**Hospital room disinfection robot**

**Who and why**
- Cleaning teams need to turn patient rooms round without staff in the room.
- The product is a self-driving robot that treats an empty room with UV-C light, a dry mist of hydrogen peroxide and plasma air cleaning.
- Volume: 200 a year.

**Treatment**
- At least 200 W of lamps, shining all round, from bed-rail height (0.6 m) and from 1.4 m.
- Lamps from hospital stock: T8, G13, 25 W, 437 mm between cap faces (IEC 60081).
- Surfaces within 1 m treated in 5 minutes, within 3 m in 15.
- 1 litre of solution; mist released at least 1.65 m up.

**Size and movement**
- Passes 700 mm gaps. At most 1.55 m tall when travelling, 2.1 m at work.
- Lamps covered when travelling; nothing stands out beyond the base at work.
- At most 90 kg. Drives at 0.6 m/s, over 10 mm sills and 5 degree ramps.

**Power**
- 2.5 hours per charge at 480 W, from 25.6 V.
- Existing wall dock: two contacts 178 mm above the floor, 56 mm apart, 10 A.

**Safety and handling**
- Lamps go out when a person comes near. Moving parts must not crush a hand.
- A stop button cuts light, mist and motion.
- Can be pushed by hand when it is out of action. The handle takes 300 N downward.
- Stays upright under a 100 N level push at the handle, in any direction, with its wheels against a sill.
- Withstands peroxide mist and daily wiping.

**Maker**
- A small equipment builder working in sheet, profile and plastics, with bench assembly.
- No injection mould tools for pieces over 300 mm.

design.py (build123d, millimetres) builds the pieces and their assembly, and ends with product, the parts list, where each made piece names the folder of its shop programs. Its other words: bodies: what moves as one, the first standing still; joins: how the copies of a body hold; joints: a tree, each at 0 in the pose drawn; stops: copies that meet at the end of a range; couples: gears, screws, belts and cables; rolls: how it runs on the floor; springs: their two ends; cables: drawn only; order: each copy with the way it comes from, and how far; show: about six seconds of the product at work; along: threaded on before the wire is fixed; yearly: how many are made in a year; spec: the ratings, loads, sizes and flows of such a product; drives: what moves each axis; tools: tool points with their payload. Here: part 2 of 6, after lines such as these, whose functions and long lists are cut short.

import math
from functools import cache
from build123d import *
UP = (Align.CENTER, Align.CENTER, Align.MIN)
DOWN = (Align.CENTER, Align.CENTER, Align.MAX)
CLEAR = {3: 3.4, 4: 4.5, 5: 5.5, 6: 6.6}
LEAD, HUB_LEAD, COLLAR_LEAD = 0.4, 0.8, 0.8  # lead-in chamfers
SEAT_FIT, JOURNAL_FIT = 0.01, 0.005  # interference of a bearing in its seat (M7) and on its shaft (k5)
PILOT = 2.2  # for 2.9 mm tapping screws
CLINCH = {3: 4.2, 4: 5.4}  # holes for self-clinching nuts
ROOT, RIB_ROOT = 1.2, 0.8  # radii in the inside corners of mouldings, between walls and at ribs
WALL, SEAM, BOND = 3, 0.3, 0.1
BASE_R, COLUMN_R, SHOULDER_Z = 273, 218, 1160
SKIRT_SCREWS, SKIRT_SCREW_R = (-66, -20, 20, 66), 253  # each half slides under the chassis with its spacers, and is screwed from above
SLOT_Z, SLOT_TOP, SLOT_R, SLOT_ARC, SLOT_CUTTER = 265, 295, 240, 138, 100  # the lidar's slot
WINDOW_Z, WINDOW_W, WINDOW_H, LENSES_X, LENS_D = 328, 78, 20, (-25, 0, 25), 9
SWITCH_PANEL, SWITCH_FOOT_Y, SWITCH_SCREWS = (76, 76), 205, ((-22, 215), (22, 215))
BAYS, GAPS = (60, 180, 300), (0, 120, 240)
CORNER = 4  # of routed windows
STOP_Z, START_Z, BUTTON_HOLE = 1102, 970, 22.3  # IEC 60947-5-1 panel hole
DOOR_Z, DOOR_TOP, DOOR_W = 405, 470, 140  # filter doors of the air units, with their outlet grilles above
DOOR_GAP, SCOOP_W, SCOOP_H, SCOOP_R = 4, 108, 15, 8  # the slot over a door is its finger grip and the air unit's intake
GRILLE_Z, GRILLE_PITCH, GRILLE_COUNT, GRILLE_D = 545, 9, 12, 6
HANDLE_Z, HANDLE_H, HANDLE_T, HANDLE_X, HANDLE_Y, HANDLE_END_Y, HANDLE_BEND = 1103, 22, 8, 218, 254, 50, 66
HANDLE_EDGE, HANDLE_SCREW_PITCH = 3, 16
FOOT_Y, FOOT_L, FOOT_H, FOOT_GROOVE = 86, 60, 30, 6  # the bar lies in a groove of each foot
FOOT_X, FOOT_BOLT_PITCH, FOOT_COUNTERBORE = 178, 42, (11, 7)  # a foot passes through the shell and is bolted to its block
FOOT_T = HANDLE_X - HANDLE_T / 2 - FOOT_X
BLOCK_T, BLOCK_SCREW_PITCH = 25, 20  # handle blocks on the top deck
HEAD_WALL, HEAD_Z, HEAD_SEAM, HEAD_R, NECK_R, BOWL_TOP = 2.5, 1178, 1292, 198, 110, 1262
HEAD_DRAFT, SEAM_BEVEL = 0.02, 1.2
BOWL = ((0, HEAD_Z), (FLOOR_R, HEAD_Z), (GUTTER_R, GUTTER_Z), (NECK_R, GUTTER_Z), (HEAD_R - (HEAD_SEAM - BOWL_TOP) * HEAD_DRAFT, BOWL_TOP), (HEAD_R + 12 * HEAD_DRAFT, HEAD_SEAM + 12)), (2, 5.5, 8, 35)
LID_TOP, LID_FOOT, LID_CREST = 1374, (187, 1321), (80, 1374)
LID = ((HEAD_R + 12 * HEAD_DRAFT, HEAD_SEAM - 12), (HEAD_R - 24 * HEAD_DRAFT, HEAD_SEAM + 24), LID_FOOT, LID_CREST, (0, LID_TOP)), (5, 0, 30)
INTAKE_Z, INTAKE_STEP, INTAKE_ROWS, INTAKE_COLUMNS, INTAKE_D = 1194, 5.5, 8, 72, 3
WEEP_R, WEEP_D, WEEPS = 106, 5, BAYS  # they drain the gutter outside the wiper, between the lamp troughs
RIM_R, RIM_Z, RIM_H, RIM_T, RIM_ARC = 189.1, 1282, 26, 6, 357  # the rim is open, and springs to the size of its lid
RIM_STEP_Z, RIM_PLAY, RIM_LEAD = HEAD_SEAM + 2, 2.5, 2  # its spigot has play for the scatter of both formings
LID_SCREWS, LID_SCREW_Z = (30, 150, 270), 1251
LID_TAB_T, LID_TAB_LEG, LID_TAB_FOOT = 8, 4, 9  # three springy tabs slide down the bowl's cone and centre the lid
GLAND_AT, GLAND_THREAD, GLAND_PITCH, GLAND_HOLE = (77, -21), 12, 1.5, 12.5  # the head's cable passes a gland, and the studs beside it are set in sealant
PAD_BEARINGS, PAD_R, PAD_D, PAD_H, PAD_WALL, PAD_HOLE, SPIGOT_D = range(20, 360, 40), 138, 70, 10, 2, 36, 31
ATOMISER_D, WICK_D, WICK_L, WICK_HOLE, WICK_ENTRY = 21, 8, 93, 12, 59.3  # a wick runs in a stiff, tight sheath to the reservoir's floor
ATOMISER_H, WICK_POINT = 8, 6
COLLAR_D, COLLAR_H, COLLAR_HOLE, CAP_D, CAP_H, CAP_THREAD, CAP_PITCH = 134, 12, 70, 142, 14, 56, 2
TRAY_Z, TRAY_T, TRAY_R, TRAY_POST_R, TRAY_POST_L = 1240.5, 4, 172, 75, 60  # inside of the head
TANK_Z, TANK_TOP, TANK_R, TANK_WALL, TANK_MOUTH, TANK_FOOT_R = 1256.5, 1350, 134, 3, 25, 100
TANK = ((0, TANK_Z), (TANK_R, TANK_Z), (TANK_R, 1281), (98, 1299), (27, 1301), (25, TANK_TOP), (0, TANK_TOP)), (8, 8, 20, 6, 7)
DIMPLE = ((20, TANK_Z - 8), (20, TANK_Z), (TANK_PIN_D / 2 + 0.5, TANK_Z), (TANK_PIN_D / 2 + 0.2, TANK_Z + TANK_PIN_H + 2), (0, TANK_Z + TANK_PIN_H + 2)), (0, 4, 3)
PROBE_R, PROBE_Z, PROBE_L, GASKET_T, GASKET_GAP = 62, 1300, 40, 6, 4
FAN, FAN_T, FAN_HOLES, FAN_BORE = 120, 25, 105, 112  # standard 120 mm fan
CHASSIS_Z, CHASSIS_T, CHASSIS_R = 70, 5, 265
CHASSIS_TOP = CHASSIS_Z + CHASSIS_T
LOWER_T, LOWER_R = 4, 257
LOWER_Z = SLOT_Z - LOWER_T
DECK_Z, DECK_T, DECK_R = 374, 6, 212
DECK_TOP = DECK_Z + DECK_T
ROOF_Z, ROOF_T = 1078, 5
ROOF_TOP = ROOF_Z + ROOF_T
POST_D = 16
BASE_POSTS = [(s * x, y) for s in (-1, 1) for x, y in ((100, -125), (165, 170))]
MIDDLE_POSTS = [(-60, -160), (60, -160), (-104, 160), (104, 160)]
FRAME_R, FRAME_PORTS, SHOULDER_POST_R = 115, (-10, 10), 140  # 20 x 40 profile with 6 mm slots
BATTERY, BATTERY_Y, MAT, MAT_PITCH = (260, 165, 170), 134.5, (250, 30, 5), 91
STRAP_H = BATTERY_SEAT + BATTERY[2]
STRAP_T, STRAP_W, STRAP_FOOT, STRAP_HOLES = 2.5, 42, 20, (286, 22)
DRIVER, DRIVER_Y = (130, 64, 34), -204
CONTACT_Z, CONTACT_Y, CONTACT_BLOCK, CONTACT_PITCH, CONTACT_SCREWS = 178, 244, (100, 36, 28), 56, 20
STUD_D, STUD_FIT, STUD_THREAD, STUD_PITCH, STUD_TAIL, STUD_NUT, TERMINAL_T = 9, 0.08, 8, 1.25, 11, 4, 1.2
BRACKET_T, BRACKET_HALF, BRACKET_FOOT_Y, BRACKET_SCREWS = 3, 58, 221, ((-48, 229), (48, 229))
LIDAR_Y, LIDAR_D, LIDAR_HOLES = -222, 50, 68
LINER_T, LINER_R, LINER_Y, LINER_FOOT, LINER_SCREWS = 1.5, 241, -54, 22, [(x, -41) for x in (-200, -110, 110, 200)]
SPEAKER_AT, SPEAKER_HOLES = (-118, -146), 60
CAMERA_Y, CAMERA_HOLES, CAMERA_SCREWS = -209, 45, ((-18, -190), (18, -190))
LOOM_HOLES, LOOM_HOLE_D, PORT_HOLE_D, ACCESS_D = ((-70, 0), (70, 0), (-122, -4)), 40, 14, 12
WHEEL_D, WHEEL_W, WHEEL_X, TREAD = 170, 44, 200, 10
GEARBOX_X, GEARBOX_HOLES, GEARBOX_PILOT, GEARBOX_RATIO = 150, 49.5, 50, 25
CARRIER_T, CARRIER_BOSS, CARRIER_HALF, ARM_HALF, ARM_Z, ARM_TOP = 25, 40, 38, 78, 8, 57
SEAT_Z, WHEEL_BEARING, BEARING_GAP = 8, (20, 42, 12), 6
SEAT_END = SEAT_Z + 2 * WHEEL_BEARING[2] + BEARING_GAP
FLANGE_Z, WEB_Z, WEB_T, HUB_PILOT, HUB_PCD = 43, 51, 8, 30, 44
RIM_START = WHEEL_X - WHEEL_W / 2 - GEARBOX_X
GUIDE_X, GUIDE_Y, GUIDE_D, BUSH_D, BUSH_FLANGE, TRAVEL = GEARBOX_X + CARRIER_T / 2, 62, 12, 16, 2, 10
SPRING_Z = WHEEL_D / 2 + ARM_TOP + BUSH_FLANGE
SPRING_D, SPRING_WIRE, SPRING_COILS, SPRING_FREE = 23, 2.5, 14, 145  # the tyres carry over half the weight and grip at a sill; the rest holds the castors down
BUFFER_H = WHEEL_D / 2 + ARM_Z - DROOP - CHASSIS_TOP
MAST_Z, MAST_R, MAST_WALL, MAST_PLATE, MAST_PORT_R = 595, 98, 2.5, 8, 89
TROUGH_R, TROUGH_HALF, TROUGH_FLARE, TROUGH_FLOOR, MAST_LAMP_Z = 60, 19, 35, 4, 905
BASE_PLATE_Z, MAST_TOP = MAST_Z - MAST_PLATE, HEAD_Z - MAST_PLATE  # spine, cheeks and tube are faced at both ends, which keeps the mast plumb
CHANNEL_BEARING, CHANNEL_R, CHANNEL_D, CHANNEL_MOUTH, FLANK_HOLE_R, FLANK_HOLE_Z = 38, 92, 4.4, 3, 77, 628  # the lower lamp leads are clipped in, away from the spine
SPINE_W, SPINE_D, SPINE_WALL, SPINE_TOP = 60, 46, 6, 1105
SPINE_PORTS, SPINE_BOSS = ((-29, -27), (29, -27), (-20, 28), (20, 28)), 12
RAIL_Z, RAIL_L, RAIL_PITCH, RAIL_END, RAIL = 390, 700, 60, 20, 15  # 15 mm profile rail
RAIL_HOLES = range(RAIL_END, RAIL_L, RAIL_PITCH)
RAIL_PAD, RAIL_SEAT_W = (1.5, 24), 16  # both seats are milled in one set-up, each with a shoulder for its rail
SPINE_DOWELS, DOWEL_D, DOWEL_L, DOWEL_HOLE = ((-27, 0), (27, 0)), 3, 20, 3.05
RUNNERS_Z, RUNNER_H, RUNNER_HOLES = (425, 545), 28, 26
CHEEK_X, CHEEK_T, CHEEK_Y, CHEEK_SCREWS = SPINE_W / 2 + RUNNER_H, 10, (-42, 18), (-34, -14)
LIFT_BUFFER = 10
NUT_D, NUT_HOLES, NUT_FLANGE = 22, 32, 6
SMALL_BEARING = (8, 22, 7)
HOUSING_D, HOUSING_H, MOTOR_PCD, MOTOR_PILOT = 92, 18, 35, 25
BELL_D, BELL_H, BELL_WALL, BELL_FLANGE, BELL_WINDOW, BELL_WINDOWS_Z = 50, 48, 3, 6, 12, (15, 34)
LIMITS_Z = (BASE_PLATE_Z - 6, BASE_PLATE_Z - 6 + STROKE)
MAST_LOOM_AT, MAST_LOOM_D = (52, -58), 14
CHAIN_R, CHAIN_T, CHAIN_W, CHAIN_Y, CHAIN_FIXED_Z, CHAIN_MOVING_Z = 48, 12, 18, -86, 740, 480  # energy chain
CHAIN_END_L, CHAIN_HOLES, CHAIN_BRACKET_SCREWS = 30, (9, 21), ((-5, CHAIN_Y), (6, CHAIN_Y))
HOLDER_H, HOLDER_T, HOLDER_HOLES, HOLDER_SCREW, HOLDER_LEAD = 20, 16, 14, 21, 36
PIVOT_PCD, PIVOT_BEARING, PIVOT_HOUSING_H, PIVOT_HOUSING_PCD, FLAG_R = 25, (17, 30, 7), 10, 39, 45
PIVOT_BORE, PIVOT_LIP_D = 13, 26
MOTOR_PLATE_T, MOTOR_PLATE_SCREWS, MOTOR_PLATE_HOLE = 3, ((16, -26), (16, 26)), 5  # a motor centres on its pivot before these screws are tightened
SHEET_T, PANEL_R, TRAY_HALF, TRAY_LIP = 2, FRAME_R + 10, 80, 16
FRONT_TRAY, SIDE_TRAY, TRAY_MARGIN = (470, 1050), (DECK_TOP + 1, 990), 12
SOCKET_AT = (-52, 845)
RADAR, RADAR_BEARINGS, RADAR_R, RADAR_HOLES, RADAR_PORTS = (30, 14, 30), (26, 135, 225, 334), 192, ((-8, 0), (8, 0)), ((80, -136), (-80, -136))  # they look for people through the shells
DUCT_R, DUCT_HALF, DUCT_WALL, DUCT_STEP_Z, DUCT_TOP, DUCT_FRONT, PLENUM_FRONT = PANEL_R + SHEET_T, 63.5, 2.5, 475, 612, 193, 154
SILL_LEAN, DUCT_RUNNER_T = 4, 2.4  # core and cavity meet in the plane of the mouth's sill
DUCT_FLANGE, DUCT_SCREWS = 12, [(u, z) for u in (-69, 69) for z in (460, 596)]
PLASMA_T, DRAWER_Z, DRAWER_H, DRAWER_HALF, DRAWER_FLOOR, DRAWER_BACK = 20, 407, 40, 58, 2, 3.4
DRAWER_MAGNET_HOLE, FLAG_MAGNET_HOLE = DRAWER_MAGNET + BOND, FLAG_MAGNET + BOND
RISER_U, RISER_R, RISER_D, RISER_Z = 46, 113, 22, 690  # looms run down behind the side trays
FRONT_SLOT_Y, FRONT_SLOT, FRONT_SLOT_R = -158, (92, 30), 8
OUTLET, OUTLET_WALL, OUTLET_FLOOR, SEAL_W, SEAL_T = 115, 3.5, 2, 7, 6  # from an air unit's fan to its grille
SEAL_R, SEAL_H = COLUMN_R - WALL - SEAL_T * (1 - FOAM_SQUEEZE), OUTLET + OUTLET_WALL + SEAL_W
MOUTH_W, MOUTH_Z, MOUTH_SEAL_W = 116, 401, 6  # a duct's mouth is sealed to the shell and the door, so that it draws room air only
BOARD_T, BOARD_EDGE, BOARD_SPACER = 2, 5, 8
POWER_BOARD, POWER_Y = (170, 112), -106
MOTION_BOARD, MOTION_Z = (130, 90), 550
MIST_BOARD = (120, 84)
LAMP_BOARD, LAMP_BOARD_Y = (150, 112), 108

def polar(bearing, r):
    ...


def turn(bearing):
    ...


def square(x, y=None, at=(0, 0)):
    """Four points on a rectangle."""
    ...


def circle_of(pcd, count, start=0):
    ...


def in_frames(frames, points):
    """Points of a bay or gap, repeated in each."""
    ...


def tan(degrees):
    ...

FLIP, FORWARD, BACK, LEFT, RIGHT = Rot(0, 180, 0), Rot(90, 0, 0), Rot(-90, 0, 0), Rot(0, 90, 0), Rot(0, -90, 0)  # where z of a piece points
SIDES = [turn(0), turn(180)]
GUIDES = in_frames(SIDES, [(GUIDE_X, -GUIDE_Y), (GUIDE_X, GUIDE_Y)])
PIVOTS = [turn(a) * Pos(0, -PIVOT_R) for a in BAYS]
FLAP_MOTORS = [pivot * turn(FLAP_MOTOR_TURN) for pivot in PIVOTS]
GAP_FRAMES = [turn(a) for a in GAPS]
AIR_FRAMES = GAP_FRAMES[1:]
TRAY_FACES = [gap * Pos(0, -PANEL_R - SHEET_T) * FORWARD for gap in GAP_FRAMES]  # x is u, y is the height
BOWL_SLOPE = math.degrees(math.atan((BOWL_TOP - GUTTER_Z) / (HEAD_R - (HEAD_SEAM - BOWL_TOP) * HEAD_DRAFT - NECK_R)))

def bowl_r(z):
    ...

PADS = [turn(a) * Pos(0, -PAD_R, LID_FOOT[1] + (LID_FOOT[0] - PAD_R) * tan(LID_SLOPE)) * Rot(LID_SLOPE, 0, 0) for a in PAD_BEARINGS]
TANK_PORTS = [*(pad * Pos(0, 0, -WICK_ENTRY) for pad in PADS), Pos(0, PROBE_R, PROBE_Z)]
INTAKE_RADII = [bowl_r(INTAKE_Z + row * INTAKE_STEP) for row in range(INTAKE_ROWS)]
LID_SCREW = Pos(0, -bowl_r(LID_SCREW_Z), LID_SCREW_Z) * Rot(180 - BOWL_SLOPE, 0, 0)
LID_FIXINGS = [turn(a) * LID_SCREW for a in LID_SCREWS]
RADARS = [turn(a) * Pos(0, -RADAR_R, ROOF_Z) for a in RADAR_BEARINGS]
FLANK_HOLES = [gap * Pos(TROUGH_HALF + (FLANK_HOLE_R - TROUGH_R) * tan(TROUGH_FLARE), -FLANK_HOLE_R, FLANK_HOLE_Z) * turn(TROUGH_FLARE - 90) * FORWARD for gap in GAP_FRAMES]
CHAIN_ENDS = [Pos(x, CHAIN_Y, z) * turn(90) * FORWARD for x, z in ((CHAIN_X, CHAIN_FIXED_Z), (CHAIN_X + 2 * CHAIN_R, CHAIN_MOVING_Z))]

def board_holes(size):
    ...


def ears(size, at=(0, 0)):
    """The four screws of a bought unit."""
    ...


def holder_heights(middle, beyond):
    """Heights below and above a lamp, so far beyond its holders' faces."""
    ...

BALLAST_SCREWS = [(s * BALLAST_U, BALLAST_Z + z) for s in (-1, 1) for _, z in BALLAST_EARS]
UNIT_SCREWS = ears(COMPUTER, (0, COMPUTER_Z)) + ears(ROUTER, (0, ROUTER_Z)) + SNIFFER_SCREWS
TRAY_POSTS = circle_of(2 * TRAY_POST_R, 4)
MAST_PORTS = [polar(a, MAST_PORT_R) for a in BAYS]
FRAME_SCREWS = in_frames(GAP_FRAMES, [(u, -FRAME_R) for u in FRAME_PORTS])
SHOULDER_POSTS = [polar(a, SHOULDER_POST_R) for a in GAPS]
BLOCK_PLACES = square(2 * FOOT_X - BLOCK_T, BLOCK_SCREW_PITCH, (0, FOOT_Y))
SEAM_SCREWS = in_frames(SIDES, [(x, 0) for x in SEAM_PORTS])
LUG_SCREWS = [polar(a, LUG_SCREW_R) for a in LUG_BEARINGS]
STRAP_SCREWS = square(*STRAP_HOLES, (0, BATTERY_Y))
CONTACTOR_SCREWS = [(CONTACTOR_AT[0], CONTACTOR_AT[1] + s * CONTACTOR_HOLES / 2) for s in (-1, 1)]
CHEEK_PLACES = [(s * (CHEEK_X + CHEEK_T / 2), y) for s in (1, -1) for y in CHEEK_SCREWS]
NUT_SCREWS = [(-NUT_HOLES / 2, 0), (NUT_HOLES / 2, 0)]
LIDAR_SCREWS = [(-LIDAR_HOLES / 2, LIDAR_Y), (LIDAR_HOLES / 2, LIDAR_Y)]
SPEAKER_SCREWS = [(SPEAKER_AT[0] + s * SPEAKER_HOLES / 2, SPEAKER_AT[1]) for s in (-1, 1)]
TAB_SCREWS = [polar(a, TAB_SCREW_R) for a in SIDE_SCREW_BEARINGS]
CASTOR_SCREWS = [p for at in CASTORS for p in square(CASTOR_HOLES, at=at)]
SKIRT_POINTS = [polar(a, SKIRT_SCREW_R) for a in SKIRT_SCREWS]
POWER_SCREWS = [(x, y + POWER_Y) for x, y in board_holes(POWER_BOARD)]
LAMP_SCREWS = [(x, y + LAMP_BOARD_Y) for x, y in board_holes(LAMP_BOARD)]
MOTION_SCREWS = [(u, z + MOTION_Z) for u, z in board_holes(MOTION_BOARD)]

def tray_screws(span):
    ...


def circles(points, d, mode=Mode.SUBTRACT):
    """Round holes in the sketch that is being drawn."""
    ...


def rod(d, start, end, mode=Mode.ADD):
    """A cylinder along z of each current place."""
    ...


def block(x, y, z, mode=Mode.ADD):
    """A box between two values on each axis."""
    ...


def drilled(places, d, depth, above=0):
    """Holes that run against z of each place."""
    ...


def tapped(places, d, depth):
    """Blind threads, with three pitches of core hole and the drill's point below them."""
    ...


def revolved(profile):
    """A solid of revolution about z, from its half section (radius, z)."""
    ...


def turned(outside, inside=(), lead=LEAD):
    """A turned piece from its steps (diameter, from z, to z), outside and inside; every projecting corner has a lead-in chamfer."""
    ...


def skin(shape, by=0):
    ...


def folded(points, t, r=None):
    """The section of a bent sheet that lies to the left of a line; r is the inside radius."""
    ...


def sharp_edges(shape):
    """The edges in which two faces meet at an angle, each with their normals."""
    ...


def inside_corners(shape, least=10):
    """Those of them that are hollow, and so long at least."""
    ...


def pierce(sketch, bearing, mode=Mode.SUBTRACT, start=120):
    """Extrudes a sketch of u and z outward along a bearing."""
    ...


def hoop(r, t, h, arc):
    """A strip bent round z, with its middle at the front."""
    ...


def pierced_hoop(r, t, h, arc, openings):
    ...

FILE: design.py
def handle_foot_outline():
    with BuildSketch() as sketch:
        RectangleRounded(FOOT_L, FOOT_H, CORNER - 0.5)
    return sketch.sketch


GROOVE_W = HANDLE_H + 0.6  # the bent bar's width strays by 0.5
FOOT_BOLTS = [(s * FOOT_BOLT_PITCH / 2, 0) for s in (-1, 1)]


@cache
def make_handle_foot():
    """z = 0 lies on the block."""
    with BuildPart() as part:
        extrude(handle_foot_outline(), FOOT_T + FOOT_GROOVE)
        block((-FOOT_L, FOOT_L), (-GROOVE_W / 2, GROOVE_W / 2), (FOOT_T, FOOT_T + FOOT_GROOVE), Mode.SUBTRACT)
        bolts = [Pos(*p, FOOT_T) for p in FOOT_BOLTS]
        drilled(bolts, CLEAR[6], FOOT_T)
        drilled(bolts, *FOOT_COUNTERBORE)
        tapped([Pos(s * HANDLE_SCREW_PITCH / 2, 0, FOOT_T) for s in (-1, 1)], 5, 14)
    return part.part


BLOCK_H = 2 * (HANDLE_Z - ROOF_TOP)


@cache
def make_handle_block():
    """It stands on z = 0, and the foot lies on its +x face."""
    with BuildPart() as part:
        Box(BLOCK_T, FOOT_L, BLOCK_H, align=UP)
        tapped([Pos(BLOCK_T / 2, y, BLOCK_H / 2) * LEFT for y, _ in FOOT_BOLTS], 6, 14)
        tapped([Pos(0, s * BLOCK_SCREW_PITCH / 2) * FLIP for s in (-1, 1)], 6, 13)
    return part.part


# ---------------------------------------------------------------- head
@cache
def make_head_bowl():
    with BuildPart() as part:
        add(skin(BOWL))
        add(skin(BOWL, HEAD_WALL), mode=Mode.SUBTRACT)
        split(bisect_by=Plane.XY.offset(HEAD_SEAM), keep=Keep.BOTTOM)
        chamfer(part.faces().sort_by(Axis.Z)[-1].outer_wire().edges(), SEAM_BEVEL)
        floor = HEAD_Z + HEAD_WALL
        for points, d in ((TRAY_POSTS, CLEAR[4]), (board_holes(MIST_BOARD), CLEAR[3]), ([GLAND_AT], GLAND_HOLE)):
            drilled([Pos(x, y, floor) for x, y in points], d, HEAD_WALL)
        drilled(LID_FIXINGS, CLEAR[3], 4, 1)
        drilled([Pos(*p, BOWL_TOP) for r in INTAKE_RADII for p in circle_of(2 * r, INTAKE_COLUMNS)], INTAKE_D, BOWL_TOP - HEAD_Z)
        drilled([Pos(*polar(a, WEEP_R), floor) for a in WEEPS], WEEP_D, 10)
    return part.part


@cache
def make_head_lid():
    with BuildPart() as part:
        add(skin(LID))
        add(skin(LID, HEAD_WALL), mode=Mode.SUBTRACT)
        split(bisect_by=Plane.XY.offset(HEAD_SEAM + 2 * BOND))
        drilled([Pos(0, 0, LID_TOP)], COLLAR_HOLE, 5)
        drilled(PADS, PAD_HOLE, 6, 1)
    return part.part


RIM_SPIGOT_R = HEAD_R - HEAD_WALL - RIM_PLAY


@cache
def make_head_rim():
    with BuildPart() as part:
        add(hoop(RIM_R, RIM_T, RIM_H, RIM_ARC))
        step = RIM_STEP_Z - RIM_Z
        add(revolved(((RIM_SPIGOT_R - RIM_LEAD, 0), (HEAD_R, 0), (HEAD_R, step), (RIM_SPIGOT_R, step), (RIM_SPIGOT_R, RIM_LEAD))), mode=Mode.SUBTRACT)
    return part.part


LID_TAB = turn(-90) * FORWARD * Pos(0, 0, -LID_TAB_T / 2)


@cache
def make_lid_tab():
    """x is the radius and y the height: its pad is bonded inside the rim, and its foot takes a screw through the bowl."""
    foot = Pos(bowl_r(LID_SCREW_Z), LID_SCREW_Z) * turn(BOWL_SLOPE) * Pos(-LID_TAB_FOOT / 2, HEAD_WALL)
    instep, toe, heel = in_frames([foot], [(0, LID_TAB_FOOT), (0, 0), (LID_TAB_FOOT, 0)])
    pad, back, top = RIM_R - BOND, heel[0] - LID_TAB_LEG, RIM_Z + RIM_H
    with BuildPart() as part:
        with BuildSketch() as outline:
            Polygon(instep, toe, heel, (heel[0], RIM_STEP_Z - 4), (pad, RIM_STEP_Z), (pad, top), (back, top), (back, heel[1] + LID_TAB_FOOT), align=None)
            fillet(outline.vertices(), 2)
        extrude(amount=LID_TAB_T)
        drilled([LID_TAB.inverse() * LID_SCREW], PILOT, 2 * LID_TAB_FOOT)
    return part.part


PAD_SPIGOT, PAD_OUTLET, PAD_BORE = 10, 16, SPIGOT_D - 2 * PAD_WALL


@cache
def pad_body(by=0):
    with BuildPart() as part:
        Cone(PAD_D / 2 - by, PAD_D / 2 - 1 - by, PAD_H - by, align=UP)
        fillet(part.edges().sort_by(Axis.Z)[-1], 4 - by)
    return part.part


@cache
def make_nozzle_pad():
    """Three ribs hold the atomiser; the fan's air passes round it and carries the mist out."""
    with BuildPart() as rib:
        with BuildSketch(Plane.XZ):
            Polygon((-0.55, -PAD_SPIGOT), (0.55, -PAD_SPIGOT), (0.75, PAD_H - 1), (-0.75, PAD_H - 1), align=None)
        extrude(amount=-SPIGOT_D / 2)
        seat, outer = ATOMISER_D / 2, PAD_BORE / 2 + 1
        add(revolved(((seat + 0.8, -PAD_SPIGOT), (outer, -PAD_SPIGOT), (outer, PAD_H - 1), (seat - 1.6, PAD_H - 1), (seat - 1.5, 0), (seat - 0.1, 0), (seat, -ATOMISER_H))), mode=Mode.INTERSECT)
    with BuildPart() as part:
        add(pad_body())
        add(pad_body(PAD_WALL), mode=Mode.SUBTRACT)
        add(revolved(((PAD_BORE / 2 + 0.1, -PAD_SPIGOT), (SPIGOT_D / 2 - 0.2, -PAD_SPIGOT), (SPIGOT_D / 2, PAD_H - 1), (PAD_BORE / 2 - 0.1, PAD_H - 1))))
        fillet(part.edges(Select.NEW), PAD_WALL / 2)
        with PolarLocations(0, 3):
            add(rib.part)
        fillet(inside_corners(part.part), PAD_WALL / 4)
        with Locations((0, 0, PAD_H)):
            Cone(PAD_OUTLET / 2, PAD_OUTLET / 2 + 0.5, PAD_WALL, align=DOWN, mode=Mode.SUBTRACT)
    return part.part


COLLAR_DEPTH, SPOUT_L = LID_TOP - TANK_TOP - GASKET_GAP, 14
COLLAR_STEPS = ((TANK_MOUTH - 1, -COLLAR_DEPTH - SPOUT_L, -COLLAR_DEPTH), (COLLAR_HOLE - 0.2, -COLLAR_DEPTH, 0), (COLLAR_D, 0, COLLAR_H))
CAP_CORE = round(CAP_THREAD - 1.0826 * CAP_PITCH, 2)
COLLAR_BORES = ((18, -COLLAR_DEPTH - SPOUT_L, -COLLAR_DEPTH + 5), (CAP_CORE, -COLLAR_DEPTH + 5, -9), (CAP_THREAD + 1, -9, -2), (CAP_THREAD, -2, COLLAR_H))
CAP_STEPS = ((CAP_THREAD, -13, -4), (CAP_THREAD - 3, -4, 0), (CAP_D, 0, CAP_H))
CAP_BORES, CAP_VENT = ((44, -13, 8), (0, 8, CAP_H)), 2


@cache
def make_filler_collar():
    return turned(COLLAR_STEPS, COLLAR_BORES, COLLAR_LEAD)


@cache
def make_filler_cap():
    with BuildPart() as part:
        add(turned(CAP_STEPS, CAP_BORES, 1))
        drilled([Pos(0, 0, CAP_H)], CAP_VENT, CAP_H)
    return part.part


@cache
def tank_body(by=0):
    with BuildPart() as part:
        add(skin(TANK, by))
        dimple = skin(DIMPLE, -by)
        with Locations(*TRAY_POSTS[:2]):
            add(dimple, mode=Mode.SUBTRACT)
    return part.part


@cache
def make_reservoir():
    with BuildPart() as part:
        add(tank_body())
        add(tank_body(TANK_WALL), mode=Mode.SUBTRACT)
        drilled([Pos(0, 0, TANK_TOP)], TANK_MOUTH, 5)
        drilled(TANK_PORTS, WICK_HOLE, 6, 2)
    return part.part


def make_filler_gasket():
    return make_tube(40, TANK_MOUTH - 1, GASKET_T)


DECK_LEAD_R, DECK_LEAD_D, PROBE_LEAD_BEARING = 146, 6, 160


@cache
def make_fan_deck():
    with BuildPart() as part:
        with BuildSketch():
            Circle(TRAY_R)
            Circle(FAN_BORE / 2, mode=Mode.SUBTRACT)
            circles(TRAY_POSTS, CLEAR[4])
            circles(square(FAN_HOLES), CLEAR[5])
            circles([polar(a, DECK_LEAD_R) for a in (*PAD_BEARINGS, PROBE_LEAD_BEARING)], DECK_LEAD_D)
        extrude(amount=TRAY_T)
    return part.part


# ---------------------------------------------------------------- frame
@cache
def make_chassis():
    with BuildPart() as part:
        with BuildSketch() as outline:
            Circle(CHASSIS_R)
            for side in SIDES:
                with Locations(side * Pos(18, 0)):
                    RectangleRounded(200, 2 * CARRIER_HALF + 8, 10, align=(Align.MIN, Align.CENTER), mode=Mode.SUBTRACT)
                with Locations(side * Pos(WHEEL_X - WHEEL_W / 2 - 3, 0)):
                    RectangleRounded(120, WHEEL_D + 14, 6, align=(Align.MIN, Align.CENTER), mode=Mode.SUBTRACT)
            fillet(outline.vertices().filter_by(lambda v: math.hypot(v.X, v.Y) > CHASSIS_R - 1), 5)
            circles(GUIDES + BASE_POSTS, CLEAR[6])
            circles(CASTOR_SCREWS + STRAP_SCREWS + list(BRACKET_SCREWS), 5)
            circles(in_frames(SIDES, SKIRT_POINTS), CLEAR[4])
            circles(ears(DRIVER, (0, DRIVER_Y)) + CONTACTOR_SCREWS, 4)
            circles(POWER_SCREWS, 3)
        extrude(amount=CHASSIS_T)
    return part.part


@cache
def make_lower_deck():
    with BuildPart() as part:
        with BuildSketch():
            Circle(LOWER_R)
            circles([(0, 0)], 52)
            circles(LOOM_HOLES, LOOM_HOLE_D)
            circles([(0, LIDAR_Y)], LIDAR_D + 1)
            circles(GUIDES + BASE_POSTS + MIDDLE_POSTS, CLEAR[6])
            circles(LIDAR_SCREWS + LINER_SCREWS + TAB_SCREWS, 4)
            circles(LAMP_SCREWS, 3)
            circles(SWITCH_SCREWS, CLEAR[4])
            circles(STRAP_SCREWS + list(BRACKET_SCREWS), ACCESS_D)  # a driver reaches the screws of battery and contacts through these
            with Locations([turn(180 + a) * Pos(0, -LOWER_R) for a in SKIRT_SCREWS]):  # and those of the rear skirt through these
                SlotCenterToCenter(2 * (LOWER_R - SKIRT_SCREW_R), ACCESS_D, rotation=90, mode=Mode.SUBTRACT)
            with Locations((-115, 84), (115, 84), (-200, 30), (200, 30)):  # warm air rises through these to the vents
                SlotOverall(70, 36, mode=Mode.SUBTRACT)
        extrude(amount=LOWER_T)
    return part.part


@cache
def make_bay_deck():
    with BuildPart() as part:
        with BuildSketch():
            Circle(DECK_R)
            circles([(0, 0)], 17)
            circles(list(SPINE_PORTS) + MIDDLE_POSTS, CLEAR[6])
            circles(FRAME_SCREWS, CLEAR[5])
            circles(list(CAMERA_SCREWS) + SEAM_SCREWS, CLEAR[4])
            circles(SPINE_DOWELS, DOWEL_HOLE)
            circles(RADAR_PORTS, PORT_HOLE_D)
            circles(MAST_PORTS, PORT_HOLE_D)  # a driver reaches the mast's screws through these
            circles(in_frames(PIVOTS, [(0, 0)]), PIVOT_LIP_D)
            circles(in_frames(PIVOTS, circle_of(PIVOT_HOUSING_PCD, 3, 180)), 4)
            circles(in_frames(AIR_FRAMES, [(-RISER_U, -RISER_R), (RISER_U, -RISER_R)]), RISER_D)
            with Locations(*PIVOTS):  # the stop screw of each carrier runs in a half ring
                SlotArc(Edge.make_circle(FLAG_R, start_angle=0, end_angle=180), 7, mode=Mode.SUBTRACT)
            with Locations((0, FRONT_SLOT_Y)):
                RectangleRounded(*FRONT_SLOT, FRONT_SLOT_R, mode=Mode.SUBTRACT)
        extrude(amount=DECK_T)
    return part.part


@cache
def make_top_deck():
    with BuildPart() as part:
        with BuildSketch():
            Circle(DECK_R)
            Circle(MAST_R + 3, mode=Mode.SUBTRACT)
            with Locations((0, -DECK_R)):  # room for the stop button and the looms
                RectangleRounded(130, 104, 10, mode=Mode.SUBTRACT)
            circles(FRAME_SCREWS, CLEAR[5])
            circles(BLOCK_PLACES, CLEAR[6])
            circles(SHOULDER_POSTS + SEAM_SCREWS + in_frames(RADARS, RADAR_HOLES), CLEAR[4])
            circles(LUG_SCREWS + in_frames(FLAP_MOTORS, MOTOR_PLATE_SCREWS), 4)
            circles(in_frames(PIVOTS, [(0, 0)]), 18)
            circles(in_frames(PIVOTS, [(-FLAG_R, 0), (FLAG_R, 0)]), 8)
        extrude(amount=ROOF_T)
    return part.part


@cache
def make_post(d, length, thread):
    with BuildPart() as part:
        rod(d, 0, length)
        tapped([Pos(0, 0, length), FLIP], thread, 2.5 * thread)
    return part.part


def make_base_post():
    return make_post(POST_D, LOWER_Z - CHASSIS_TOP, 6)


def make_middle_post():
    return make_post(POST_D, DECK_Z - SLOT_Z, 6)


def make_shoulder_post():
    return make_post(10, SHOULDER_Z - WALL - ROOF_TOP, 4)


def frame_section():
    """The 20 x 40 profile with six 6 mm slots and two M5 ports."""
    half_slot = [(3.1, 11), (3.1, 8.2), (5.5, 8.2), (5.5, 6.8), (2.2, 3.5)]
    with BuildSketch() as sketch:
        RectangleRounded(40, 20, 1.5)
        with Locations(*(Pos(u, 0) * turn(a) for u in FRAME_PORTS for a in (0, 180, -math.copysign(90, u)))):
            Polygon(*half_slot[::-1], *((-x, y) for x, y in half_slot), align=None, mode=Mode.SUBTRACT)
        half_void = [(6.1, 2.6), (2.7, 6), (2.7, 8.2)]
        Polygon(*((x, -y) for x, y in half_void[::-1]), *half_void, *((-x, y) for x, y in half_void[::-1]), *((-x, -y) for x, y in half_void), align=None, mode=Mode.SUBTRACT)
        circles([(u, 0) for u in FRAME_PORTS], 4.2)
    return sketch.sketch

@cache
def make_frame_post():
    length = ROOF_Z - DECK_TOP
    with BuildPart() as part:
        extrude(frame_section(), length)
        drilled([Pos(u, 0) * end for u in FRAME_PORTS for end in (Pos(0, 0, length), FLIP)], 5, 14)
    return part.part


@cache
def make_battery_strap():
    x, y, h = BATTERY[0] / 2 + 0.5, BATTERY[1] / 2 + 0.5, STRAP_H
    foot = x + STRAP_T + STRAP_FOOT
    with BuildPart() as part:
        with BuildSketch(Plane.XZ):
            add(folded(((-foot, 0), (-x, 0), (-x, h), (x, h), (x, 0), (foot, 0)), STRAP_T))
        extrude(amount=STRAP_W / 2, both=True)
        with BuildSketch(Plane.YZ):
            add(folded(((-y, h - 22), (-y, h), (y, h), (y, h - 22)), STRAP_T))
        extrude(amount=20, both=True)
        drilled([Pos(*p, STRAP_T) for p in square(*STRAP_HOLES)], CLEAR[5], STRAP_T)
    return part.part


@cache
def make_battery_mat():
    with BuildPart() as part:
        with BuildSketch():
            RectangleRounded(*MAT[:2], 3)
        extrude(amount=MAT[2])
    return part.part


@cache
def make_contact_bracket():
    top = CONTACT_Z + CONTACT_BLOCK[1] / 2 - CHASSIS_TOP
    with BuildPart() as part:
        with BuildSketch(Plane.YZ):
            add(folded(((BRACKET_FOOT_Y, 0), (CONTACT_Y, 0), (CONTACT_Y, top)), BRACKET_T))
        extrude(amount=BRACKET_HALF, both=True)
        with BuildSketch(Plane.XZ.offset(-BRACKET_FOOT_Y)):
            side = [(BRACKET_HALF, 0), (BRACKET_HALF, 24), (14, top - 40), (14, top)]
            Polygon(*side, *((-x, z) for x, z in side[::-1]), align=None)
        extrude(amount=-30, mode=Mode.INTERSECT)
        drilled([Pos(x, y, BRACKET_T) for x, y in BRACKET_SCREWS], CLEAR[5], BRACKET_T)
        drilled([Pos(0, CONTACT_Y, CONTACT_Z - CHASSIS_TOP + s * CONTACT_SCREWS / 2) * BACK for s in (-1, 1)], CLEAR[4], BRACKET_T)
    return part.part


@cache
def make_contact_block():
    with BuildPart() as part:
        Box(*CONTACT_BLOCK, align=UP)
        drilled([Pos(s * CONTACT_PITCH / 2, 0, CONTACT_BLOCK[2]) for s in (-1, 1)], STUD_D, CONTACT_BLOCK[2])
        tapped([Pos(0, s * CONTACT_SCREWS / 2) * FLIP for s in (-1, 1)], 4, 12)
    return part.part


STUD_END, STUD_RELIEF = -CONTACT_BLOCK[2] - STUD_TAIL, (6.2, -25, -22)
CONTACT_STEPS = ((STUD_THREAD, STUD_END, STUD_RELIEF[1]), STUD_RELIEF, (STUD_D + STUD_FIT, STUD_RELIEF[2], 0), (24, 0, 3))


@cache
def make_contact_stud():
    """It is pressed into the block; its terminal is clamped between two brass nuts on its tail."""
    return turned(CONTACT_STEPS)


@cache
def make_slot_liner():
    h = SLOT_TOP - SLOT_Z
    with BuildPart() as part:
        with BuildSketch(Plane.YZ):
            add(folded(((-LINER_R, h), (LINER_Y, h), (LINER_Y, 0), (LINER_Y + LINER_FOOT, 0)), LINER_T))
        extrude(amount=LINER_R, both=True)
        with BuildSketch():
            Circle(LINER_R)
            Rectangle(2 * math.floor(math.sqrt(LINER_R ** 2 - (LINER_Y - 12) ** 2)), 2 * LINER_R, mode=Mode.INTERSECT)
            circles(MIDDLE_POSTS[:2], POST_D + 1)
            circles(LINER_SCREWS + list(CAMERA_SCREWS), CLEAR[4])
            circles(SPEAKER_SCREWS, CLINCH[3])
            with Locations(SPEAKER_AT):
                with GridLocations(8, 8, 4, 4):
                    Circle(2.25, mode=Mode.SUBTRACT)
        extrude(amount=h + LINER_T, mode=Mode.INTERSECT)
    return part.part


@cache
def make_camera_bracket():
    low, back = SLOT_TOP + LINER_T, CAMERA_SCREWS[0][1] + 9
    with BuildPart() as part:
        with BuildSketch(Plane.YZ):
            add(folded(((back, DECK_Z - low), (CAMERA_Y, DECK_Z - low), (CAMERA_Y, 0), (back, 0)), SHEET_T))
        extrude(amount=30, both=True)
        drilled([Pos(x, y, DECK_Z - low) for x, y in CAMERA_SCREWS], CLINCH[4], DECK_Z - low)
        drilled([Pos(s * CAMERA_HOLES / 2, CAMERA_Y, WINDOW_Z - low) * FORWARD for s in (-1, 1)], CLEAR[3], SHEET_T)
        drilled([Pos(0, CAMERA_Y, WINDOW_Z - low) * FORWARD], 14, SHEET_T)
    return part.part


def tray(span, holes, lip=TRAY_LIP):
    """A channel for electronics: its face is z = 0, x is u and y the height."""
    with BuildPart() as part:
        with BuildSketch(Plane.XZ.offset(-span[0])):
            add(folded(((TRAY_HALF, -TRAY_LIP), (TRAY_HALF, 0), (-TRAY_HALF, 0), (-TRAY_HALF, -lip)), SHEET_T))
        extrude(amount=span[0] - span[1])
        for points, d in ((tray_screws(span), CLEAR[5]), *holes):
            drilled([Pos(*p) for p in points], d, SHEET_T)
    return part.part


@cache
def make_front_tray():
    with BuildPart() as part:
        add(tray(FRONT_TRAY, [(UNIT_SCREWS, CLINCH[4]), (MOTION_SCREWS, CLINCH[3]), ([SOCKET_AT], BUTTON_HOLE)], DUCT_R + CHAIN_Y + CHAIN_W / 2 + 2))
        drilled([TRAY_FACES[0].inverse() * CHAIN_ENDS[0] * Pos(0, y) for y in CHAIN_HOLES], CLINCH[3], SHEET_T)
    return part.part


@cache
def make_side_tray():
    return tray(SIDE_TRAY, [(BALLAST_SCREWS + DUCT_SCREWS, CLINCH[4]), ([(-RISER_U, RISER_Z), (RISER_U, RISER_Z)], RISER_D), ([(0, DRAWER_Z + DRAWER_H / 2)], DRAWER_MAGNET_HOLE)])


def tapered(plane, u, v, depth, draft, mode=Mode.ADD):
    """A drafted block that rises from a plane, between two values on each of its axes."""
    with BuildSketch(plane) as sketch:
        with Locations((sum(u) / 2, sum(v) / 2)):
            Rectangle(abs(u[1] - u[0]), abs(v[1] - v[0]))
    extrude(sketch.sketch, depth, taper=draft, mode=mode)


def duct_body(steps, by=0):
    """A hood from its steps (top, front), or the room a wall further in; its tray closes the back, and its front follows the shell, with a square rim for the seal."""
    with BuildPart() as part:
        for top, front in steps:
            tapered(Plane.XZ.offset(DUCT_R), (by - DUCT_HALF, DUCT_HALF - by), (SIDE_TRAY[0] + by, top - by), front - DUCT_R - by, 1)
        rod(2 * (SEAL_R - by), 0, DUCT_TOP, Mode.INTERSECT)
        if steps[1:]:
            fillet(inside_corners(part.part), ROOT + by)
        back, *_, front = part.faces().sort_by(Axis.Y, reverse=True)
        fillet([e for e in sharp_edges(part.part) if e not in back.edges() and (by or e not in front.edges())], ROOT + DUCT_WALL - by)
    return part.part


SILL = Plane(Pos(0, -SEAL_R, MOUTH_Z) * Rot(SILL_LEAN, 0, 0))


@cache
def duct_room():
    with BuildPart() as part:
        add(duct_body(((DUCT_STEP_Z, COLUMN_R),), DUCT_WALL))
        split(bisect_by=SILL, keep=Keep.BOTTOM)
        add(duct_body(((DUCT_STEP_Z, DUCT_FRONT), (DUCT_TOP, PLENUM_FRONT)), DUCT_WALL))
    return part.part


def duct_runner():
    """A rib for the filter drawer, on a strip of the duct's left wall."""
    depth, inner = DUCT_FRONT - DUCT_WALL - DUCT_R, DUCT_HALF - DUCT_WALL
    with BuildPart() as part:
        with BuildSketch(Plane.XY.offset(DUCT_RUNNER_T / 2)):
            Polygon((inner, -DUCT_R), (inner - depth * tan(1), -DUCT_R - depth), (inner + 1, -DUCT_R - depth), (inner + 1, -DUCT_R), align=None)
        extrude(amount=DUCT_RUNNER_T, both=True)
        tapered(Plane.XZ.offset(DUCT_R + depth), (DRAWER_HALF - 4, inner + 0.8), (0, DUCT_RUNNER_T), -depth, 0.55)
        fillet(inside_corners(part.part), RIB_ROOT)
    return part.part


@cache
def make_air_duct():
    """Room air enters over the door, falls through the front of the drawer, and rises through the filter to plasma cell and fan."""
    wall = DUCT_WALL + (DUCT_FRONT - DUCT_R) * tan(1)
    with BuildPart() as mouth:
        tapered(Plane.XZ.offset(DUCT_FRONT), (wall - DUCT_HALF, DUCT_HALF - wall), (SIDE_TRAY[0], DUCT_STEP_Z - wall), COLUMN_R - DUCT_FRONT, -1)
        fillet(mouth.edges(), ROOT)
        split(bisect_by=SILL)
    with BuildPart() as part:
        add(duct_body(((DUCT_STEP_Z, COLUMN_R), (DUCT_TOP, PLENUM_FRONT))))
        block((-DUCT_HALF - DUCT_FLANGE, DUCT_HALF + DUCT_FLANGE), (-DUCT_R, -DUCT_R - DUCT_WALL), (SIDE_TRAY[0] + 10, DUCT_TOP + 4))
        fillet(inside_corners(part.part), ROOT)
        add(duct_room(), mode=Mode.SUBTRACT)
        add(mouth.part, mode=Mode.SUBTRACT)
        runner = duct_runner()
        with Locations((0, 0, DRAWER_Z - DUCT_RUNNER_T), (0, 0, DRAWER_Z + DRAWER_H + 0.5)):
            add([runner, runner.mirror(Plane.YZ)])
        block((-DRAWER_HALF - 0.5, DRAWER_HALF + 0.5), (DUCT_WALL - DUCT_FRONT, -DUCT_FRONT), (MOUTH_Z, DRAWER_Z + DRAWER_H + 0.5), Mode.SUBTRACT)
        face = Pos(0, -PLENUM_FRONT, GRILLE_Z) * FORWARD
        bosses = [face * Pos(*p) for p in square(FAN_HOLES)]
        with Locations(*bosses):
            Cone(4.4, 4.6, 8, align=DOWN)
        fillet(part.edges(Select.NEW), RIB_ROOT)
        drilled(bosses, 5, 8)
        drilled([face], FAN_BORE, DUCT_WALL)
        drilled([Pos(u, -DUCT_R - DUCT_WALL, z) * FORWARD for u, z in DUCT_SCREWS], CLEAR[4], DUCT_WALL)
    return part.part


@cache
def make_fan_outlet():
    """It stands on the fan's face, and its rim follows the shell."""
    with BuildPart() as part:
        with BuildSketch():
            RectangleRounded(OUTLET + 2 * OUTLET_WALL, OUTLET + 2 * OUTLET_WALL, CORNER + OUTLET_WALL)
        extrude(amount=20, taper=1)
        with BuildSketch(Plane.XY.offset(OUTLET_FLOOR)):
            RectangleRounded(OUTLET, OUTLET, CORNER)
        extrude(amount=20, taper=-1, mode=Mode.SUBTRACT)
        with Locations(Pos(0, 0, -PLENUM_FRONT - PLASMA_T - FAN_T) * FORWARD):
            Cylinder(SEAL_R, 2 * FAN, mode=Mode.INTERSECT)
        drilled([Pos(0, 0, OUTLET_FLOOR)], FAN_BORE, OUTLET_FLOOR)
        drilled([Pos(*p, OUTLET_FLOOR) for p in square(FAN_HOLES)], CLEAR[4], OUTLET_FLOOR)
    return part.part


def foam_frame(width, height, bar):
    """Height, angle and opening of a seal behind the shell, from its outside sizes."""
    outer, inner = (2 * math.degrees(math.asin(w / 2 / SEAL_R)) for w in (width, width - 2 * bar))
    return height, outer, [(0, inner, bar, height - bar)]


OUTLET_SEAL = foam_frame(SEAL_H, SEAL_H, SEAL_W)
INTAKE_SEAL = foam_frame(MOUTH_W + 2 * MOUTH_SEAL_W, DOOR_TOP - MOUTH_Z + 2 * MOUTH_SEAL_W, MOUTH_SEAL_W)


@cache
def make_outlet_seal():
    return pierced_hoop(SEAL_R, SEAL_T, *OUTLET_SEAL)


@cache
def make_intake_seal():
    return pierced_hoop(SEAL_R, SEAL_T, *INTAKE_SEAL)


DRAWER_PARTING, DRAWER_GAP, DRAWER_LEDGE = DRAWER_Z + DRAWER_FLOOR, 0.2, 5
POCKET = (2.5 - DRAWER_HALF, DRAWER_HALF - 2.5), (-DUCT_R - DRAWER_GAP - DRAWER_BACK, DUCT_WALL - DUCT_FRONT)
MAGNET_AT = Pos(0, -DUCT_R, DRAWER_Z + DRAWER_H / 2) * FORWARD


def door_scoop():
    with BuildSketch() as sketch:
        with Locations((0, DOOR_TOP - SCOOP_H / 2)):
            Trapezoid(SCOOP_W, SCOOP_H, 80, rotation=180)
        fillet(sketch.vertices().group_by(Axis.Y)[0], SCOOP_R)
    return sketch.sketch


@cache
def drawer_blank():
    draft, low, top = 0.6, DOOR_Z + 1, DOOR_TOP - DOOR_GAP
    lean, parting = (top - DRAWER_PARTING) * tan(draft), Plane.XY.offset(DRAWER_PARTING)
    frame = (-DRAWER_HALF, DRAWER_HALF), (-DUCT_R - DRAWER_GAP, -COLUMN_R - 5)
    with BuildPart() as tray:
        block(*frame, (DRAWER_Z, DRAWER_PARTING))
        tapered(parting, *frame, DRAWER_H - DRAWER_FLOOR, draft)
        for y in (POCKET[1], (-DUCT_FRONT, -COLUMN_R - 10)):
            tapered(parting, POCKET[0], y, DRAWER_H, -draft, Mode.SUBTRACT)
        block([u - math.copysign(DRAWER_LEDGE, u) for u in POCKET[0]], (POCKET[1][0] - DRAWER_LEDGE, POCKET[1][1] + DRAWER_LEDGE), (low, DRAWER_PARTING), Mode.SUBTRACT)
        block(POCKET[0], (-DUCT_FRONT, -COLUMN_R - 10), (low, DRAWER_PARTING), Mode.SUBTRACT)  # air way behind the door
        rod(2 * COLUMN_R - WALL, low, top, Mode.INTERSECT)
    with BuildPart() as part:
        with BuildSketch(Plane.XZ):
            inner = COLUMN_R - WALL
            Polygon((inner, low), (COLUMN_R, low), (COLUMN_R, DRAWER_PARTING), (COLUMN_R - lean, top), (inner + lean, top), (inner, DRAWER_PARTING), align=None)
        revolve(axis=Axis.Z)
        with BuildSketch(mode=Mode.PRIVATE) as outline:
            half = DOOR_W / 2 - 1
            Polygon((-half, low), (half, low), (half - lean, top), (lean - half, top), align=None)
            fillet(outline.vertices(), DRAWER_PARTING - low)
            add(door_scoop(), mode=Mode.SUBTRACT)
        pierce(outline.sketch, 0, Mode.INTERSECT)
        add(tray.part)
        fillet([e for e in inside_corners(part.part, 1) if e.length > 10 or abs((e % 0.5).Z) > 0.9], ROOT)
    return part.part


@cache
def make_filter_drawer():
    with BuildPart() as part:
        add(drawer_blank())
        drilled([MAGNET_AT], DRAWER_MAGNET_HOLE, 0, 5)
    return part.part


def board(size):
    with BuildPart() as part:
        with BuildSketch():
            RectangleRounded(*size, 3)
            circles(board_holes(size), 3.2)
        extrude(amount=BOARD_T)
    return part.part


@cache
def make_power_board():
    return board(POWER_BOARD)


@cache
def make_motion_board():
    return board(MOTION_BOARD)


@cache
def make_mist_board():
    return board(MIST_BOARD)


@cache
def make_lamp_board():
    return board(LAMP_BOARD)


# ---------------------------------------------------------------- drive wheels
def wheel_carrier_outline():
    with BuildSketch() as sketch:
        side = [(CARRIER_HALF, -CARRIER_HALF), (CARRIER_HALF, ARM_Z), (ARM_HALF, ARM_Z), (ARM_HALF, ARM_TOP)]
        Polygon(*side, *((-y, z) for y, z in side[::-1]), align=None)
        fillet(sketch.vertices().filter_by(lambda v: abs(v.X) == CARRIER_HALF), 9)
        fillet(sketch.vertices().filter_by(lambda v: abs(v.X) > ARM_HALF - 1), 3)
    return sketch.sketch


CARRIER_BOSS_D, CARRIER_LIP_D, SEAT_D = 56, 36, WHEEL_BEARING[1] - SEAT_FIT


@cache
def make_wheel_carrier():
    """z runs along the axle, y up."""
    with BuildPart() as part:
        extrude(wheel_carrier_outline(), CARRIER_T)
        rod(CARRIER_BOSS_D, 0, CARRIER_BOSS)
        add(revolved(((0, 0), (GEARBOX_PILOT / 2 + 0.4, 0), (GEARBOX_PILOT / 2, 0.4), (GEARBOX_PILOT / 2, SEAT_Z), (SEAT_D / 2 + LEAD, SEAT_Z), (SEAT_D / 2, SEAT_Z + LEAD),
                      (SEAT_D / 2, SEAT_END), (CARRIER_LIP_D / 2, SEAT_END), (CARRIER_LIP_D / 2, CARRIER_BOSS), (0, CARRIER_BOSS))), mode=Mode.SUBTRACT)
        drilled([Pos(*p, CARRIER_T) for p in square(GEARBOX_HOLES)], CLEAR[5], CARRIER_T)
        drilled([Pos(s * GUIDE_Y, ARM_TOP, CARRIER_T / 2) * BACK for s in (-1, 1)], BUSH_D, ARM_TOP - ARM_Z)
    return part.part


JOURNAL_D = WHEEL_BEARING[0] + JOURNAL_FIT
AXLE_STEPS = ((JOURNAL_D, 3.5, SEAT_Z - 1.3), (19, SEAT_Z - 1.3, SEAT_Z), (JOURNAL_D, SEAT_Z, SEAT_END), (26, SEAT_END, FLANGE_Z), (58, FLANGE_Z, WEB_Z), (HUB_PILOT - 0.04, WEB_Z, WEB_Z + 5))  # DIN 471 groove
AXLE_BORES = ((12, 3.5, SEAT_END + 1), (18, SEAT_END + 1, WEB_Z + 5))
KEY_W, KEYWAY = 4, 7.8  # DIN 6885


@cache
def make_axle():
    with BuildPart() as part:
        add(turned(AXLE_STEPS, AXLE_BORES))
        block((0, KEYWAY), (-KEY_W / 2, KEY_W / 2), (0, WEB_Z), Mode.SUBTRACT)
        drilled([Pos(*p, WEB_Z) for p in circle_of(HUB_PCD, 4, 45)], 6, WEB_Z - FLANGE_Z)
    return part.part


HUB_D = WHEEL_D - 2 * TREAD
HUB_STEPS = ((HUB_D, RIM_START, RIM_START + WHEEL_W),)
HUB_BORES = ((HUB_D - 12, RIM_START, WEB_Z), (HUB_PILOT, WEB_Z, WEB_Z + WEB_T), (HUB_D - 12, WEB_Z + WEB_T, RIM_START + WHEEL_W))


@cache
def make_wheel_hub():
    with BuildPart() as part:
        add(turned(HUB_STEPS, HUB_BORES, HUB_LEAD))
        drilled([Pos(*p, WEB_Z + WEB_T) for p in circle_of(HUB_PCD, 4, 45)], CLEAR[6], WEB_T)
    return part.part


@cache
def make_tyre():
    with BuildPart() as part:
        Cylinder(WHEEL_D / 2, WHEEL_W)
        fillet(part.edges().filter_by(GeomType.CIRCLE), 5)
        Cylinder(HUB_D / 2, WHEEL_W, mode=Mode.SUBTRACT)
    return part.part


BEARING_SPACER = ((26, 0, BEARING_GAP),), ((20.2, 0, BEARING_GAP),)
BEARING_RETAINER = ((GEARBOX_PILOT - 0.1, 2.2, SEAT_Z),), ((CARRIER_LIP_D, 2.2, SEAT_Z),)  # 0.2 clear of the gearbox's pilot
GUIDE_BUSH = ((BUSH_D + 0.04, ARM_Z - ARM_TOP, 0), (SPRING_D, 0, BUSH_FLANGE)), ((GUIDE_D, ARM_Z - ARM_TOP, BUSH_FLANGE),)
GUIDE_STOP, GUIDE_L = SPRING_Z + TRAVEL - CHASSIS_TOP, LOWER_Z - CHASSIS_TOP
GUIDE_STEPS = ((GUIDE_D - 0.1, 0, GUIDE_STOP), (POST_D, GUIDE_STOP, GUIDE_L))


@cache
def make_bearing_spacer():
    return turned(*BEARING_SPACER)


@cache
def make_bearing_retainer():
    return turned(*BEARING_RETAINER)


@cache
def make_guide_bush():
    return turned(*GUIDE_BUSH)


@cache
def make_guide_post():
    with BuildPart() as part:
        add(turned(GUIDE_STEPS))
        tapped([Pos(0, 0, GUIDE_L), FLIP], 6, 15)
    return part.part


@cache
def make_tube(d, bore, length):
    with BuildPart() as part:
        rod(d, 0, length)
        rod(bore, 0, length, Mode.SUBTRACT)
    return part.part


def make_wheel_spring():
    return make_tube(SPRING_D, SPRING_D - 2 * SPRING_WIRE, LOWER_Z - SPRING_Z)


def make_wheel_buffer():
    return make_tube(SPRING_D, GUIDE_D, BUFFER_H)


# ---------------------------------------------------------------- lift and mast
def spine_section():
    with BuildSketch() as sketch:
        RectangleRounded(SPINE_W, SPINE_D, 1)
        RectangleRounded(SPINE_W + 2 * RAIL_PAD[0], RAIL_PAD[1], 1)
        with Locations((0, SPINE_D / 2 - SPINE_WALL)):
            RectangleRounded(SPINE_W - 2 * SPINE_WALL, SPINE_D, 2, align=(Align.CENTER, Align.MAX), mode=Mode.SUBTRACT)
        circles(SPINE_PORTS[:2], SPINE_BOSS, Mode.ADD)
        with Locations(*SPINE_PORTS[2:]):  # it lies on these to be milled
            RectangleRounded(SPINE_BOSS, SPINE_BOSS, 2)
    return sketch.sketch


@cache
def make_spine():
    length = SPINE_TOP - DECK_TOP
    with BuildPart() as part:
        extrude(spine_section(), length)
        for s in (-1, 1):
            block((s * SPINE_W / 2, s * SPINE_W), (RAIL / 2 - RAIL_SEAT_W, RAIL / 2), (0, length), Mode.SUBTRACT)
        drilled([Pos(*p) * FLIP for p in SPINE_DOWELS], DOWEL_HOLE, DOWEL_L / 2)
        tapped([Pos(*p) * FLIP for p in SPINE_PORTS], 6, 21)
        tapped([Pos(*p, length) for p in SPINE_PORTS], 6, 15)
        drilled([side * Pos(SPINE_W / 2, 0, RAIL_Z - DECK_TOP + z) * LEFT for side in SIDES for z in RAIL_HOLES], 4, SPINE_WALL)
        drilled([Pos(0, SPINE_D / 2, z - DECK_TOP) * BACK for z in LIMITS_Z], 3, SPINE_WALL)
    return part.part


@cache
def make_spine_cap():
    with BuildPart() as part:
        with BuildSketch():
            RectangleRounded(74, 72, 8)
            circles(SPINE_PORTS, CLEAR[6])
            Circle(SMALL_BEARING[1] / 2, mode=Mode.SUBTRACT)
        extrude(amount=MAST_PLATE)
    return part.part


LIFT_HOUSING = ((HOUSING_D - 0.05, -HOUSING_H, 0),), ((18, -HOUSING_H, -2 * SMALL_BEARING[2]), (SMALL_BEARING[1] - SEAT_FIT, -2 * SMALL_BEARING[2], 0))


@cache
def make_lift_housing():
    with BuildPart() as part:
        add(turned(*LIFT_HOUSING))
        drilled([Pos(*p) for p in SPINE_PORTS], CLEAR[6], HOUSING_H)
        drilled([Pos(*p) for p in SPINE_DOWELS], DOWEL_D, HOUSING_H)
    return part.part


MOTOR_BELL = (((BELL_D, 0, BELL_H - BELL_FLANGE), (HOUSING_D + 2 * BELL_WALL, BELL_H - BELL_FLANGE, BELL_H + 3)),
              ((MOTOR_PILOT, 0, BELL_WALL), (BELL_D - 2 * BELL_WALL, BELL_WALL, BELL_H), (HOUSING_D, BELL_H, BELL_H + 3)))


@cache
def make_motor_bell():
    """It centres the lift motor on the bearing housing; a key reaches the coupling through its windows."""
    with BuildPart() as part:
        add(turned(*MOTOR_BELL))
        drilled([Pos(*p, BELL_H) for p in SPINE_PORTS], CLEAR[6], BELL_FLANGE)
        drilled([Pos(*p, BELL_WALL) for p in circle_of(MOTOR_PCD, 4)], CLEAR[4], BELL_WALL)
        drilled([Pos(0, -BELL_D / 2, z) * FORWARD for z in BELL_WINDOWS_Z], BELL_WINDOW, 2 * BELL_WALL, 1)
    return part.part


CHEEK_Z = DECK_TOP + LIFT_BUFFER
RUNNER_SCREWS = [p for z in RUNNERS_Z for p in square(RUNNER_HOLES, at=(0, z))]


@cache
def make_lift_cheek():
    """Both cheeks are set level on a gauge before their screws are tightened."""
    length = BASE_PLATE_Z - CHEEK_Z
    with BuildPart() as part:
        block((-CHEEK_T / 2, CHEEK_T / 2), CHEEK_Y, (0, length))
        drilled([Pos(CHEEK_T / 2, y, z - CHEEK_Z) * LEFT for y, z in RUNNER_SCREWS], CLEAR[4], CHEEK_T)
        tapped([Pos(0, y, length) for y in CHEEK_SCREWS], 5, 14)
    return part.part


@cache
def make_mast_base():
    with BuildPart() as part:
        with BuildSketch():
            Circle(MAST_R)
            RectangleRounded(SPINE_W + 2 * RAIL + 4, 74, 5, mode=Mode.SUBTRACT)
            with Locations((0, -13)):  # tongue for the nut
                RectangleRounded(42, 56, 3)
            with Locations((0, 38)):  # target of the limit sensors
                RectangleRounded(12, 10, 2)
            circles([(0, 0)], NUT_D + 0.4)
            circles(NUT_SCREWS, CLEAR[4])
            circles(CHEEK_PLACES + MAST_PORTS, CLEAR[5])
            circles([MAST_LOOM_AT], MAST_LOOM_D + 0.5)
            circles(CHAIN_BRACKET_SCREWS, 4)
        extrude(amount=MAST_PLATE)
    return part.part


def mast_section():
    """A round tube with three lamp troughs, three M5 ports and three cable channels."""
    wide = TROUGH_HALF + 45 * tan(TROUGH_FLARE)
    with BuildSketch() as outside:
        Circle(MAST_R)
        with Locations(*GAP_FRAMES):
            Polygon((-wide, -TROUGH_R - 45), (wide, -TROUGH_R - 45), (TROUGH_HALF, -TROUGH_R), (-TROUGH_HALF, -TROUGH_R), align=None, mode=Mode.SUBTRACT)
        fillet(outside.vertices().filter_by(lambda v: MAST_R - 1 < math.hypot(v.X, v.Y) and abs(v.Y) > 1e-3), 4)
        fillet(outside.vertices().filter_by(lambda v: math.hypot(v.X, v.Y) < TROUGH_R + 5), 1.5)
    with BuildSketch() as sketch:
        add(outside.sketch)
        add(offset(outside.sketch, -MAST_WALL, mode=Mode.PRIVATE), mode=Mode.SUBTRACT)
        with Locations(*(gap * Pos(0, 1 - TROUGH_R) for gap in GAP_FRAMES)):  # depth for the lamp holders' threads
            RectangleRounded(HOLDER_HOLES + 10, TROUGH_FLOOR - 1, 1, align=(Align.CENTER, Align.MIN))
        with Locations(*(turn(a) * Pos(0, -MAST_PORT_R) for a in BAYS)):
            Circle(4.7)
            Rectangle(4, MAST_R - MAST_PORT_R - 1, align=(Align.CENTER, Align.MAX))
            Circle(2.1, mode=Mode.SUBTRACT)
            Rectangle(2.1, 6, align=(Align.CENTER, Align.MIN), mode=Mode.SUBTRACT)
        with Locations(*(turn(a + CHANNEL_BEARING) * Pos(0, -CHANNEL_R) for a in GAPS)):
            Circle(CHANNEL_D / 2 + 2.2)
            Circle(CHANNEL_D / 2, mode=Mode.SUBTRACT)
            Rectangle(CHANNEL_MOUTH, 6, align=(Align.CENTER, Align.MIN), mode=Mode.SUBTRACT)
    return sketch.sketch


MAST_L = MAST_TOP - MAST_Z
MAST_HOLDER_SCREWS = [(s * HOLDER_HOLES / 2, z) for z in holder_heights(MAST_LAMP_Z, HOLDER_SCREW) for s in (-1, 1)]
MAST_LEAD_HOLES = [(0, holder_heights(MAST_LAMP_Z, HOLDER_T / 2)[1])]
LEAD_HOLE_D = 8


@cache
def make_mast_tube():
    with BuildPart() as part:
        extrude(mast_section(), MAST_L)
        drilled([Pos(*p) * end for p in MAST_PORTS for end in (Pos(0, 0, MAST_L), FLIP)], 5, 15)
        for points, d in ((MAST_HOLDER_SCREWS, 3), (MAST_LEAD_HOLES, LEAD_HOLE_D)):
            drilled([gap * Pos(u, -TROUGH_R, z - MAST_Z) * FORWARD for gap in GAP_FRAMES for u, z in points], d, TROUGH_FLOOR)
        drilled([Pos(0, 0, -MAST_Z) * at for at in FLANK_HOLES], LEAD_HOLE_D, MAST_WALL + 1, 1)
    return part.part
